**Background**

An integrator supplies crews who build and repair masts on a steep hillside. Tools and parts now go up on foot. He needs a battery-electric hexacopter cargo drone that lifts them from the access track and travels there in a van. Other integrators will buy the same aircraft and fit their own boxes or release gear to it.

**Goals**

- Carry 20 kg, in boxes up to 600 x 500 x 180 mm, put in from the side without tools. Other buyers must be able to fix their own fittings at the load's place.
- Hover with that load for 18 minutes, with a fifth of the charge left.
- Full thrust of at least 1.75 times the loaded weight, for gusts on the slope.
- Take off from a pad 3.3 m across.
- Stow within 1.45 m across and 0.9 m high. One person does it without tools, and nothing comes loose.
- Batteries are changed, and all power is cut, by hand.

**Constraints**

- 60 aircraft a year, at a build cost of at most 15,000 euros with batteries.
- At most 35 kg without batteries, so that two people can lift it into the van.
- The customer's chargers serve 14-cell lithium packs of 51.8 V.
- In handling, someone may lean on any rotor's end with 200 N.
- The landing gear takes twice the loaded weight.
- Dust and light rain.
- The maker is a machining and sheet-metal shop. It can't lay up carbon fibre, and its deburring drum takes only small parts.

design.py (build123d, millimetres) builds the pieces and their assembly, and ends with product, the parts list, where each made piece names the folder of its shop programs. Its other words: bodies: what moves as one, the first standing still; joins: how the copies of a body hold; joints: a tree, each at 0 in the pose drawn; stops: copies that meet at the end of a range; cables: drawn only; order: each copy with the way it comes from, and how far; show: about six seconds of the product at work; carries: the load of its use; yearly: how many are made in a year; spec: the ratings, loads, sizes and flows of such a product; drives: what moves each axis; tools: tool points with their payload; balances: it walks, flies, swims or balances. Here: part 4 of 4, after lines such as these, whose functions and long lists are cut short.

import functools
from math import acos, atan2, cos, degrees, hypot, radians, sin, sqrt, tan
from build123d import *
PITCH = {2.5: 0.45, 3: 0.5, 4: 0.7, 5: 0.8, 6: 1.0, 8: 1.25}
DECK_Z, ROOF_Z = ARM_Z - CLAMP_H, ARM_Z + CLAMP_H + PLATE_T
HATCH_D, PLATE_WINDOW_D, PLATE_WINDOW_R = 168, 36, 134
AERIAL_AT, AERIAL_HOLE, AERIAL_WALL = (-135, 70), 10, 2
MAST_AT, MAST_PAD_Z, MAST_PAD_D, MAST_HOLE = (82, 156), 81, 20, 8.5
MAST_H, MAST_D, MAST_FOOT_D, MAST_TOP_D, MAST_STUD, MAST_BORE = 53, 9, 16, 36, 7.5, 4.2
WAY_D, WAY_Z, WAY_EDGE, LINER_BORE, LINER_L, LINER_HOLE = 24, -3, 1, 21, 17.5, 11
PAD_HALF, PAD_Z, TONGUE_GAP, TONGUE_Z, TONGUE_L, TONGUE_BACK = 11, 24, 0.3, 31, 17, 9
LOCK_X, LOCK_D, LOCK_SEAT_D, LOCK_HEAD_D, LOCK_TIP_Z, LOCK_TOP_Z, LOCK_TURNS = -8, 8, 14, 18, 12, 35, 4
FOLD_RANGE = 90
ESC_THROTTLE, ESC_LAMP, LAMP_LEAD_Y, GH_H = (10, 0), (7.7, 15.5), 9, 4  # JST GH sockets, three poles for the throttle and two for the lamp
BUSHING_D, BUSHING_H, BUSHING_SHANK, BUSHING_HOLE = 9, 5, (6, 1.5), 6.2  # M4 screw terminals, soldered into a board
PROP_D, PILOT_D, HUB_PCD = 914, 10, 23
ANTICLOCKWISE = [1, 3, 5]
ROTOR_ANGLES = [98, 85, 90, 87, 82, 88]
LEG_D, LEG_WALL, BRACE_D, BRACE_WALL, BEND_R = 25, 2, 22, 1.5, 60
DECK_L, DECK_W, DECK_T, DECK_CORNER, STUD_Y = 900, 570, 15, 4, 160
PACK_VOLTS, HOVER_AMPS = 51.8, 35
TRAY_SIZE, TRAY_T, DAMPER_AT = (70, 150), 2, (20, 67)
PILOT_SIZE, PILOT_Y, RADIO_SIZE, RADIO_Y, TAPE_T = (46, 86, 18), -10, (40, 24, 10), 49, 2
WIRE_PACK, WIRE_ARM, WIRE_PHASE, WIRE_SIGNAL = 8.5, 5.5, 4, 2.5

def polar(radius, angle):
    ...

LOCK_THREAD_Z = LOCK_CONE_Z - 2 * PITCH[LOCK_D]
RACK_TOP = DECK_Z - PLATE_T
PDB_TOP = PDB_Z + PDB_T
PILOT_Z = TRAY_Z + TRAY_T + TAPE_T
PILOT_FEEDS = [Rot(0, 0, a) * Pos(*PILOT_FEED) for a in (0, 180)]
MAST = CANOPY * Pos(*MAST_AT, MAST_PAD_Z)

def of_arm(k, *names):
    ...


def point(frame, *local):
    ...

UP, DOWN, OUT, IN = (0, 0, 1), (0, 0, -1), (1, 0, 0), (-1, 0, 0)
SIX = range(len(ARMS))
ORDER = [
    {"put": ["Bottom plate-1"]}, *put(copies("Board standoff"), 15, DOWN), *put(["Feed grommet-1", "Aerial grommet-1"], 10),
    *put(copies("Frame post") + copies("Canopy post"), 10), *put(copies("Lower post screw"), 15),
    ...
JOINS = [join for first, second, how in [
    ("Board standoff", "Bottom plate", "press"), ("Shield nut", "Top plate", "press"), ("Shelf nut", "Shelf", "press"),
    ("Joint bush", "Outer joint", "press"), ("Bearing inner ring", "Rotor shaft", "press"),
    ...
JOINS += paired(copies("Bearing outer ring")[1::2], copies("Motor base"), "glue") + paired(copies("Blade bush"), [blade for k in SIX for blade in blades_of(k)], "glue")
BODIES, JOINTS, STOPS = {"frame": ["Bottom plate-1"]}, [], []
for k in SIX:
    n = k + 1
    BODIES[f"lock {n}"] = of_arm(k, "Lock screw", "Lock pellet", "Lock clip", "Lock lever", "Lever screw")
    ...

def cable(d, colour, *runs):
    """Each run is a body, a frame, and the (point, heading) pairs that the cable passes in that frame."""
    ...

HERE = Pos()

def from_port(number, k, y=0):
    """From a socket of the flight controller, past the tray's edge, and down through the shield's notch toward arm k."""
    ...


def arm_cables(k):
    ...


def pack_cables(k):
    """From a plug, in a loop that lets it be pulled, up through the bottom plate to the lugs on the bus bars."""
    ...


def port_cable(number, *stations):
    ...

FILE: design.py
# Main rail: three 14-cell packs in parallel, 51.8 V, 210 A in loaded hover, 540 A for seconds at full thrust; each through its 250 A fuse, a 300 A anti-spark plug and 6 AWG leads to the bus bars.
# Each motor: its own speed controller in the pod, which draws 35 A in hover and holds its supply to 90 A by a shunt, through a 125 A fuse that breaks 50 kA, a 120 A plug and two 10 AWG leads.
# The winding's three 6 mm2 tails are screwed to the controller: 52 A in hover, 92 A at full thrust, 120 A while speeding up below 2800 rpm. A thermistor on the bridge cuts the current back.
# 12 V and 3.3 V in each pod, 0.3 A, from the controller's regulators: gate drivers, processor and, by a two-core lead, the lamp board.
# 5 V, twice 3 A, from two regulators on the power board, each with its own fuse, store and lead; both leads bring the main rail's voltage, and the second its current:
# flight controller (gyros, accelerometers, barometer), and through it the radio and the antenna with its compass, 0.9 A in all.
# Six throttle leads run from the flight controller to an opto-coupler in each speed controller, on three-pole plugs that the lamp's two-pole socket won't take.
# There are no brakes, encoders or stop button: the radio disarms the motors, and the plugs isolate them.
CABLES = [*[lead for k in SIX for lead in arm_cables(k)], *[lead for k in range(3) for lead in pack_cables(k)],
          *[cable(WIRE_SIGNAL, "grey", *from_port(6 + n, 3 * n, WIRE_SIGNAL), ("frame", feed, [((0, 0, PDB_TOP + GH_H), DOWN)])) for n, feed in enumerate(PILOT_FEEDS)],
          # The antenna's lead lies in a loop, so that the canopy lifts far enough to reach its plug.
          port_cable(8, ((120, 27, ROOF_Z + 9), OUT), ((142, 55, ROOF_Z + 9), (0, 1, 0)), ((112, 88, ROOF_Z + 9), (-1, 0.6, 0)), ((MAST_AT[0], MAST_AT[1] - 32, ROOF_Z + 3), (0, 1, 0)),
                     ((MAST_AT[0], MAST_AT[1] - 9, ROOF_Z + 3), (0, 1, 0)), (point(MAST, 0, 0, -MAST_STUD), UP), (point(MAST, 0, 0, MAST_H), UP)),
          port_cable(9, ((-TRAY_SIZE[0] / 2 - 5, RADIO_Y - 16, PILOT_Z + 6), (0, 1, 0)), ((-RADIO_SIZE[0] / 2, RADIO_Y - 5, PILOT_Z + 3), OUT)),
          *[cable(1.5, "black", ("frame", HERE, [((-RADIO_SIZE[0] / 2, RADIO_Y + y, PILOT_Z + 3), IN), ((-85, AERIAL_AT[1] + y - 15, ROOF_Z + 10), IN), ((*polar(PLATE_WINDOW_R - y, 150), ROOF_Z - 2), (-0.4, 0, -1)),
                                                 ((AERIAL_AT[0], AERIAL_AT[1] + y - 5, DECK_Z + 4), DOWN), ((AERIAL_AT[0], AERIAL_AT[1] + y - 5, RACK_TOP - 18), DOWN)])) for y in (4, 6)]]


def made(name, material, finish, **more):
    return {name: {"folder": name.lower().replace(" ", "_"), "material": material, "finish": finish, **more}}


def standard(size, *names, finish="stainless steel"):
    return {name: {"bought": size, "finish": finish} for name in names}


def unit(name, what, material, finish, grams, **more):
    return {name: {"bought": what, "material": material, "finish": finish, "grams": grams, **more}}


def thread(size, start, end, male=False, pitch=None, x=0):
    return {"male": male, "d": size, "pitch": pitch or PITCH[size], "from": [x, 0, start], "to": [x, 0, end]}


ALLOY, HARD_ALLOY, SHEET, STAINLESS = "aluminium 6061-T6", "aluminium 7075-T6", "aluminium 5052-H32", "stainless steel 303"
MOTOR = "frameless brushless outrunner motor 96 x 16, 36 slots, 42 poles, 100 rpm/V, 52 V, 120 A peak"
LINER = "silicone sleeve 24 x 21 x 17.5"
BUSHING = {"what": "board screw terminal M4 130 A", "material": "brass", "finish": "tin", "grams": 2.4, "threads": [thread(4, BUSHING_H, -BUSHING_SHANK[1])]}
BLACK, BRIGHT = "black paint", "aluminium"
SPIN = {f"rotor {k + 1}": 1 if k in ANTICLOCKWISE else -1 for k in SIX}

product = {
    "name": "Heavy-lift cargo hexacopter",
    "yearly": 60,
    # Nuts on bolts have nylon inserts; screws in tapped holes have a locking patch on their thread, which the standard sizes don't name
    "pieces": {
        **made("Bottom plate", ALLOY, BLACK), **made("Top plate", ALLOY, BLACK), **made("Root clamp", ALLOY, BLACK), **made("Root cap", ALLOY, BLACK),
        **made("Frame post", ALLOY, BLACK), **made("Canopy post", ALLOY, BLACK),
        **made("Canopy", "ABS", "#a9abad paint"), **made("Antenna mast", ALLOY, BLACK), **made("Mast backing", "ABS", "black plastic"),
        **made("Power board", "FR4", "green"), **made("Power terminal", "brass C360", "tin"), **made("Terminal guard", "ABS V0", "black plastic"),
        **made("Shield", "PC V0", "black plastic"), **made("Tray", ALLOY, BLACK), **made("Controller pad", "foam", "black foam"),
        **made("Inner arm", "aluminium A356", BLACK), **made("Inner joint", HARD_ALLOY, BLACK, threads=[thread(LOCK_D, PAD_Z, WAY_Z + WAY_D / 2, x=LOCK_X)]),
        **made("Outer joint", HARD_ALLOY, BLACK), **made("Outer tube", ALLOY, BLACK),
        **made("Cross sleeve", STAINLESS, "stainless steel"), **made("Joint pin", "stainless steel 420", "stainless steel"), **made("Joint bush", "phosphor bronze", "phosphor bronze"),
        **made("Lock screw", "alloy steel 42CrMo4", "blackened steel", threads=[thread(LOCK_D, LOCK_TIP_Z, LOCK_THREAD_Z, male=True)]), **made("Lock lever", "stainless steel 304", "blackened steel"),
        **made("Cable clamp", "rubber EPDM", "black rubber"), **made("Pod housing", ALLOY, BRIGHT), **made("Pod lid", ALLOY, BRIGHT), **made("Speed controller", "FR4", "green"),
        **made("Lamp board", "FR4", "white"), **made("Lamp lens", "PC", "clear"),
        **made("Motor base", ALLOY, BRIGHT), **made("Bearing spacer", ALLOY, BRIGHT), **made("Rotor shaft", "stainless steel 420", "stainless steel"), **made("Shaft keeper", "stainless steel 304", "stainless steel"),
        **made("Rotor cap", ALLOY, BRIGHT), **made("Rotor ring", "mild steel S235", BLACK),
        **made("Hub", HARD_ALLOY, BRIGHT), **made("Hub plate", HARD_ALLOY, BRIGHT), **made("Blade pin", STAINLESS, "stainless steel"), **made("Blade washer", "acetal (POM)", "black plastic"),
        **made("Blade anticlockwise", "PPS-GF40", "#3a3a3c plastic"), **made("Blade clockwise", "PPS-GF40", "#3a3a3c plastic"),
        **made("Rack side", SHEET, BLACK), **made("Shelf", SHEET, BLACK), **made("Plug panel", SHEET, BLACK), **made("Pack stop", "foam", "black foam"), **made("Pack rail", "ABS", "black plastic"),
        **made("Leg hoop", ALLOY, BLACK), **made("Leg lug", ALLOY, BLACK), **made("Brace", ALLOY, BLACK), **made("Brace clamp", ALLOY, BLACK),
        **made("Payload board", "plywood", "#c4c4c2 paint"), **made("Wide pad", "fabric", "black fabric"), **made("Strip pad", "fabric", "black fabric"),
        **unit("Stator", MOTOR, "copper", "copper", 520), **unit("Magnets", MOTOR, "steel", "nickel", 62),
        **unit("Pack", "lithium polymer pack 14S 28 Ah 51.8 V with 300 A socket, 250 A fuse, protection board and thermistor", "plastic", "#d6d6d6 plastic", 7640),
        **unit("Strap", "hook-and-loop battery strap 20 x 700", "fabric", "black fabric", 12, flexible=True),
        **unit("Load strap", "lashing strap 25 x 2000 with cam buckle", "fabric", "black fabric", 110, flexible=True),
        **unit("Pack plug", "anti-spark battery plug 300 A, right-angled", "plastic", "#8c8c8c plastic", 45),
        **unit("Arm socket", "two-pole board socket 120 A with anchor legs", "plastic", "yellow plastic", 13), **unit("Arm plug", "two-pole plug 120 A", "plastic", "yellow plastic", 12),
        **unit("Arm fuse", "tag fuse BS 88 125 A 150 V DC, breaks 50 kA", "ceramic", "white plastic", 26), **unit("Fuse terminal", **BUSHING), **unit("Controller terminal", **BUSHING),
        **unit("Pack lug", "sleeved ring lug 16 mm2 M5", "copper", "tin", 7), **unit("Supply lug", "sleeved ring lug 6 mm2 M4", "copper", "tin", 2),
        **unit("Phase lug", "ring lug 6 mm2 M4", "copper", "tin", 1.8),
        **unit("Thermal pad", "self-adhesive ceramic-filled thermal gap pad 3 W/mK 37 x 39 x 3.5", "silicone", "grey rubber", 14),
        **unit("Signal plug", "JST GH latching plug", "plastic", "white plastic", 0.3),
        **unit("Flight controller", "flight controller 5 V 3 W with gyros, accelerometers and barometer", "plastic", "dark grey plastic", 90),
        **unit("Radio", "control and telemetry radio 2.4 GHz 5 V 1 W", "plastic", "black plastic", 16),
        **unit("Antenna", "satellite receiver with compass 5 V 0.5 W", "plastic", "dark grey plastic", 36),
        **unit("Damper", "hollow silicone damping ball 13 x 11, 0.8 N/mm", "silicone", "black rubber", 0.6),
        **unit("Feed grommet", "oval cable grommet 68 x 20", "rubber", "black rubber", 4), **unit("Aerial grommet", "cable grommet 10 x 6", "rubber", "black rubber", 0.4),
        **unit("Lid plug", "oval blanking grommet 36 x 10", "silicone", "#c8c8c8 plastic", 2), **unit("Blade bush", "plain bush 12 x 14 x 10", "bronze", "phosphor bronze", 3.4),
        **unit("Fibre washer", "vulcanised fibre washer DIN 7603 8 x 14 x 1", "phenolic laminate", "black plastic", 0.1),
        **unit("Hinge spring", "four nested disc springs DIN 2093 A 16 x 8.2 x 0.9, 3.9 kN", "spring steel", "blackened steel", 4.1),
        **unit("Preload washer", "wave spring washer 27 x 21 for bearing 6001, free height 2.5, 60 N at 1", "spring steel", "blackened steel", 0.5),
        **unit("Phase boot", "silicone sleeve 7.3 x 4 x 8", "silicone", "black rubber", 0.4), **unit("Lid seal", "O-ring 109 x 1 NBR", "rubber NBR", "black rubber", 0.3),
        **unit("Inner liner", LINER, "silicone", "black rubber", 2), **unit("Outer liner", LINER, "silicone", "black rubber", 2),
        **unit("Duct liner", "silicone sleeve 21 x 19 x 12", "silicone", "black rubber", 0.9),
        **unit("Lock pellet", "nylon locking pellet 3.1 x 7.4", "PA6", "white plastic", 0.1), **unit("Controller spacer", "spacer 3.2 x 6 x 3", "aluminium", "aluminium", 0.2),
        **unit("Board washer", "wide washer ISO 7093 M6", "stainless steel", "stainless steel", 2.8),
        **unit("Circlip", "circlip DIN 472 28 x 1.2", "spring steel", "blackened steel", 1.8, flexible=True),
        **standard("BEARING 6001", "Bearing outer ring", "Bearing inner ring"), **standard("CLINCH M3", "Shield nut"), **standard("DIN6799 4", "Lock clip"),
        **standard("CLINCH M4", "Shelf nut"), **standard("DIN137 M8", "Mast washer"), **standard("ISO10511 M4", "Brace nut"),
        **standard("ISO10511 M5", "Rack nut"), **standard("ISO10511 M5", "Leg nut", "Tee nut", finish="blackened steel"), **standard("ISO4026 M4x10", "Pin key", finish="blackened steel"),
        **standard("ISO10511 M6", "Board nut"), **standard("ISO4035 M8x0.75", "Mast nut"), **standard("ISO4762 M2.5x8", "Lens screw"),
        **standard("ISO4762 M3x16", "Inner pinch screw", "Outer pinch screw", finish="blackened steel"),
        **standard("ISO4762 M4x16", "Pod pinch screw", finish="blackened steel"), **standard("ISO4762 M4x30", "Motor screw"), **standard("ISO4762 M5x45", "Clamp bolt"),
        **standard("ISO4762 M6x45", "Board bolt"), **standard("ISO7380 M3x8", "Board screw", "Lid screw", "Keeper screw", "Shield screw", "Controller screw"),
        **standard("ISO7380 M3x8", "Canopy screw", finish="blackened steel"), **standard("ISO7380 M4x10", "Lower post screw", "Upper post screw", "Bus bar screw"),
        **standard("ISO7380 M4x28", "Hub screw"), **standard("ISO7380 M4x35", "Brace bolt"), **standard("ISO7380 M4x6", "Fuse screw", "Supply screw", "Phase screw"),
        **standard("ISO7380 M4x6", "Lever screw", "Panel screw", "Shelf screw", finish="blackened steel"), **standard("ISO7380 M4x8", "Inner cross screw", "Outer cross screw"),
        **standard("ISO7380 M5x10", "Pack lug screw"), **standard("ISO7380 M5x12", "Rack bolt", "Roof screw"),
        **standard("ISO7380 M6x12", "Lug bolt"), **standard("ISO7380 M5x25", "Tee bolt", finish="blackened steel"), **standard("ISO7380 M5x35", "Leg bolt", finish="blackened steel"),
        **standard("ISO7380 M5x8", "Blade screw", "Pin screw"), **standard("ORING 18x2", "Drag ring", finish="black rubber"),
        **standard("ORING 29.5x1.5", "Lens seal", finish="black rubber"), **standard("STANDOFF M3x10", "Board standoff"),
    },
    "bodies": BODIES,
    "joins": JOINS,
    "joints": JOINTS,
    "stops": STOPS,
    # Loaded hover takes 4.9 N m at 3090 rpm; 8.8 N m at 4100 rpm gives 220 N a rotor, 1.79 times the loaded weight in all.
    "drives": [{"joint": f"rotor {k + 1}", "by": of_arm(k, "Stator", "Magnets"), "rated": 5.5, "peak": 11.4, "speed": 4100 * 6, "brake": False} for k in SIX],
    "tools": [{"on": "Payload board-1", "at": [0, 0, LEG_D + DECK_T], "payload_kg": 20}],
    "balances": True,
    "carries": [{"on": ["Payload board-1"], "newtons": 200}],
    "cables": CABLES,
    "order": ORDER,
    "show": [{"move": {rotor: 360 * turn for rotor, turn in SPIN.items()}, "seconds": 1.2},
             {"light": True, "move": {rotor: 2160 * turn for rotor, turn in SPIN.items()}, "seconds": 2.4, "steady": True},
             {"move": {**{f"lock {k + 1}": 360 * LOCK_TURNS for k in SIX}, **{f"blade {k + 1}{letter}": s * (180 - ROTOR_ANGLES[k] if s > 0 else ROTOR_ANGLES[k]) for k in SIX for letter, s in (("a", 1), ("b", -1))}}, "seconds": 1.2},
             {"move": {f"fold {k + 1}": FOLD_RANGE for k in SIX}, "seconds": 1.6}],
    "spec": {"grams": 55000, "volts": PACK_VOLTS, "watts": 10900, "run_hours": 0.32, "mates": [["Rotor cap-1", f"PCD {HUB_PCD}"]],
             "loads": [{"on": "Hub-1", "newtons": 220, "way": UP}, {"on": "Pod housing-1", "newtons": 200, "way": DOWN}]},
}
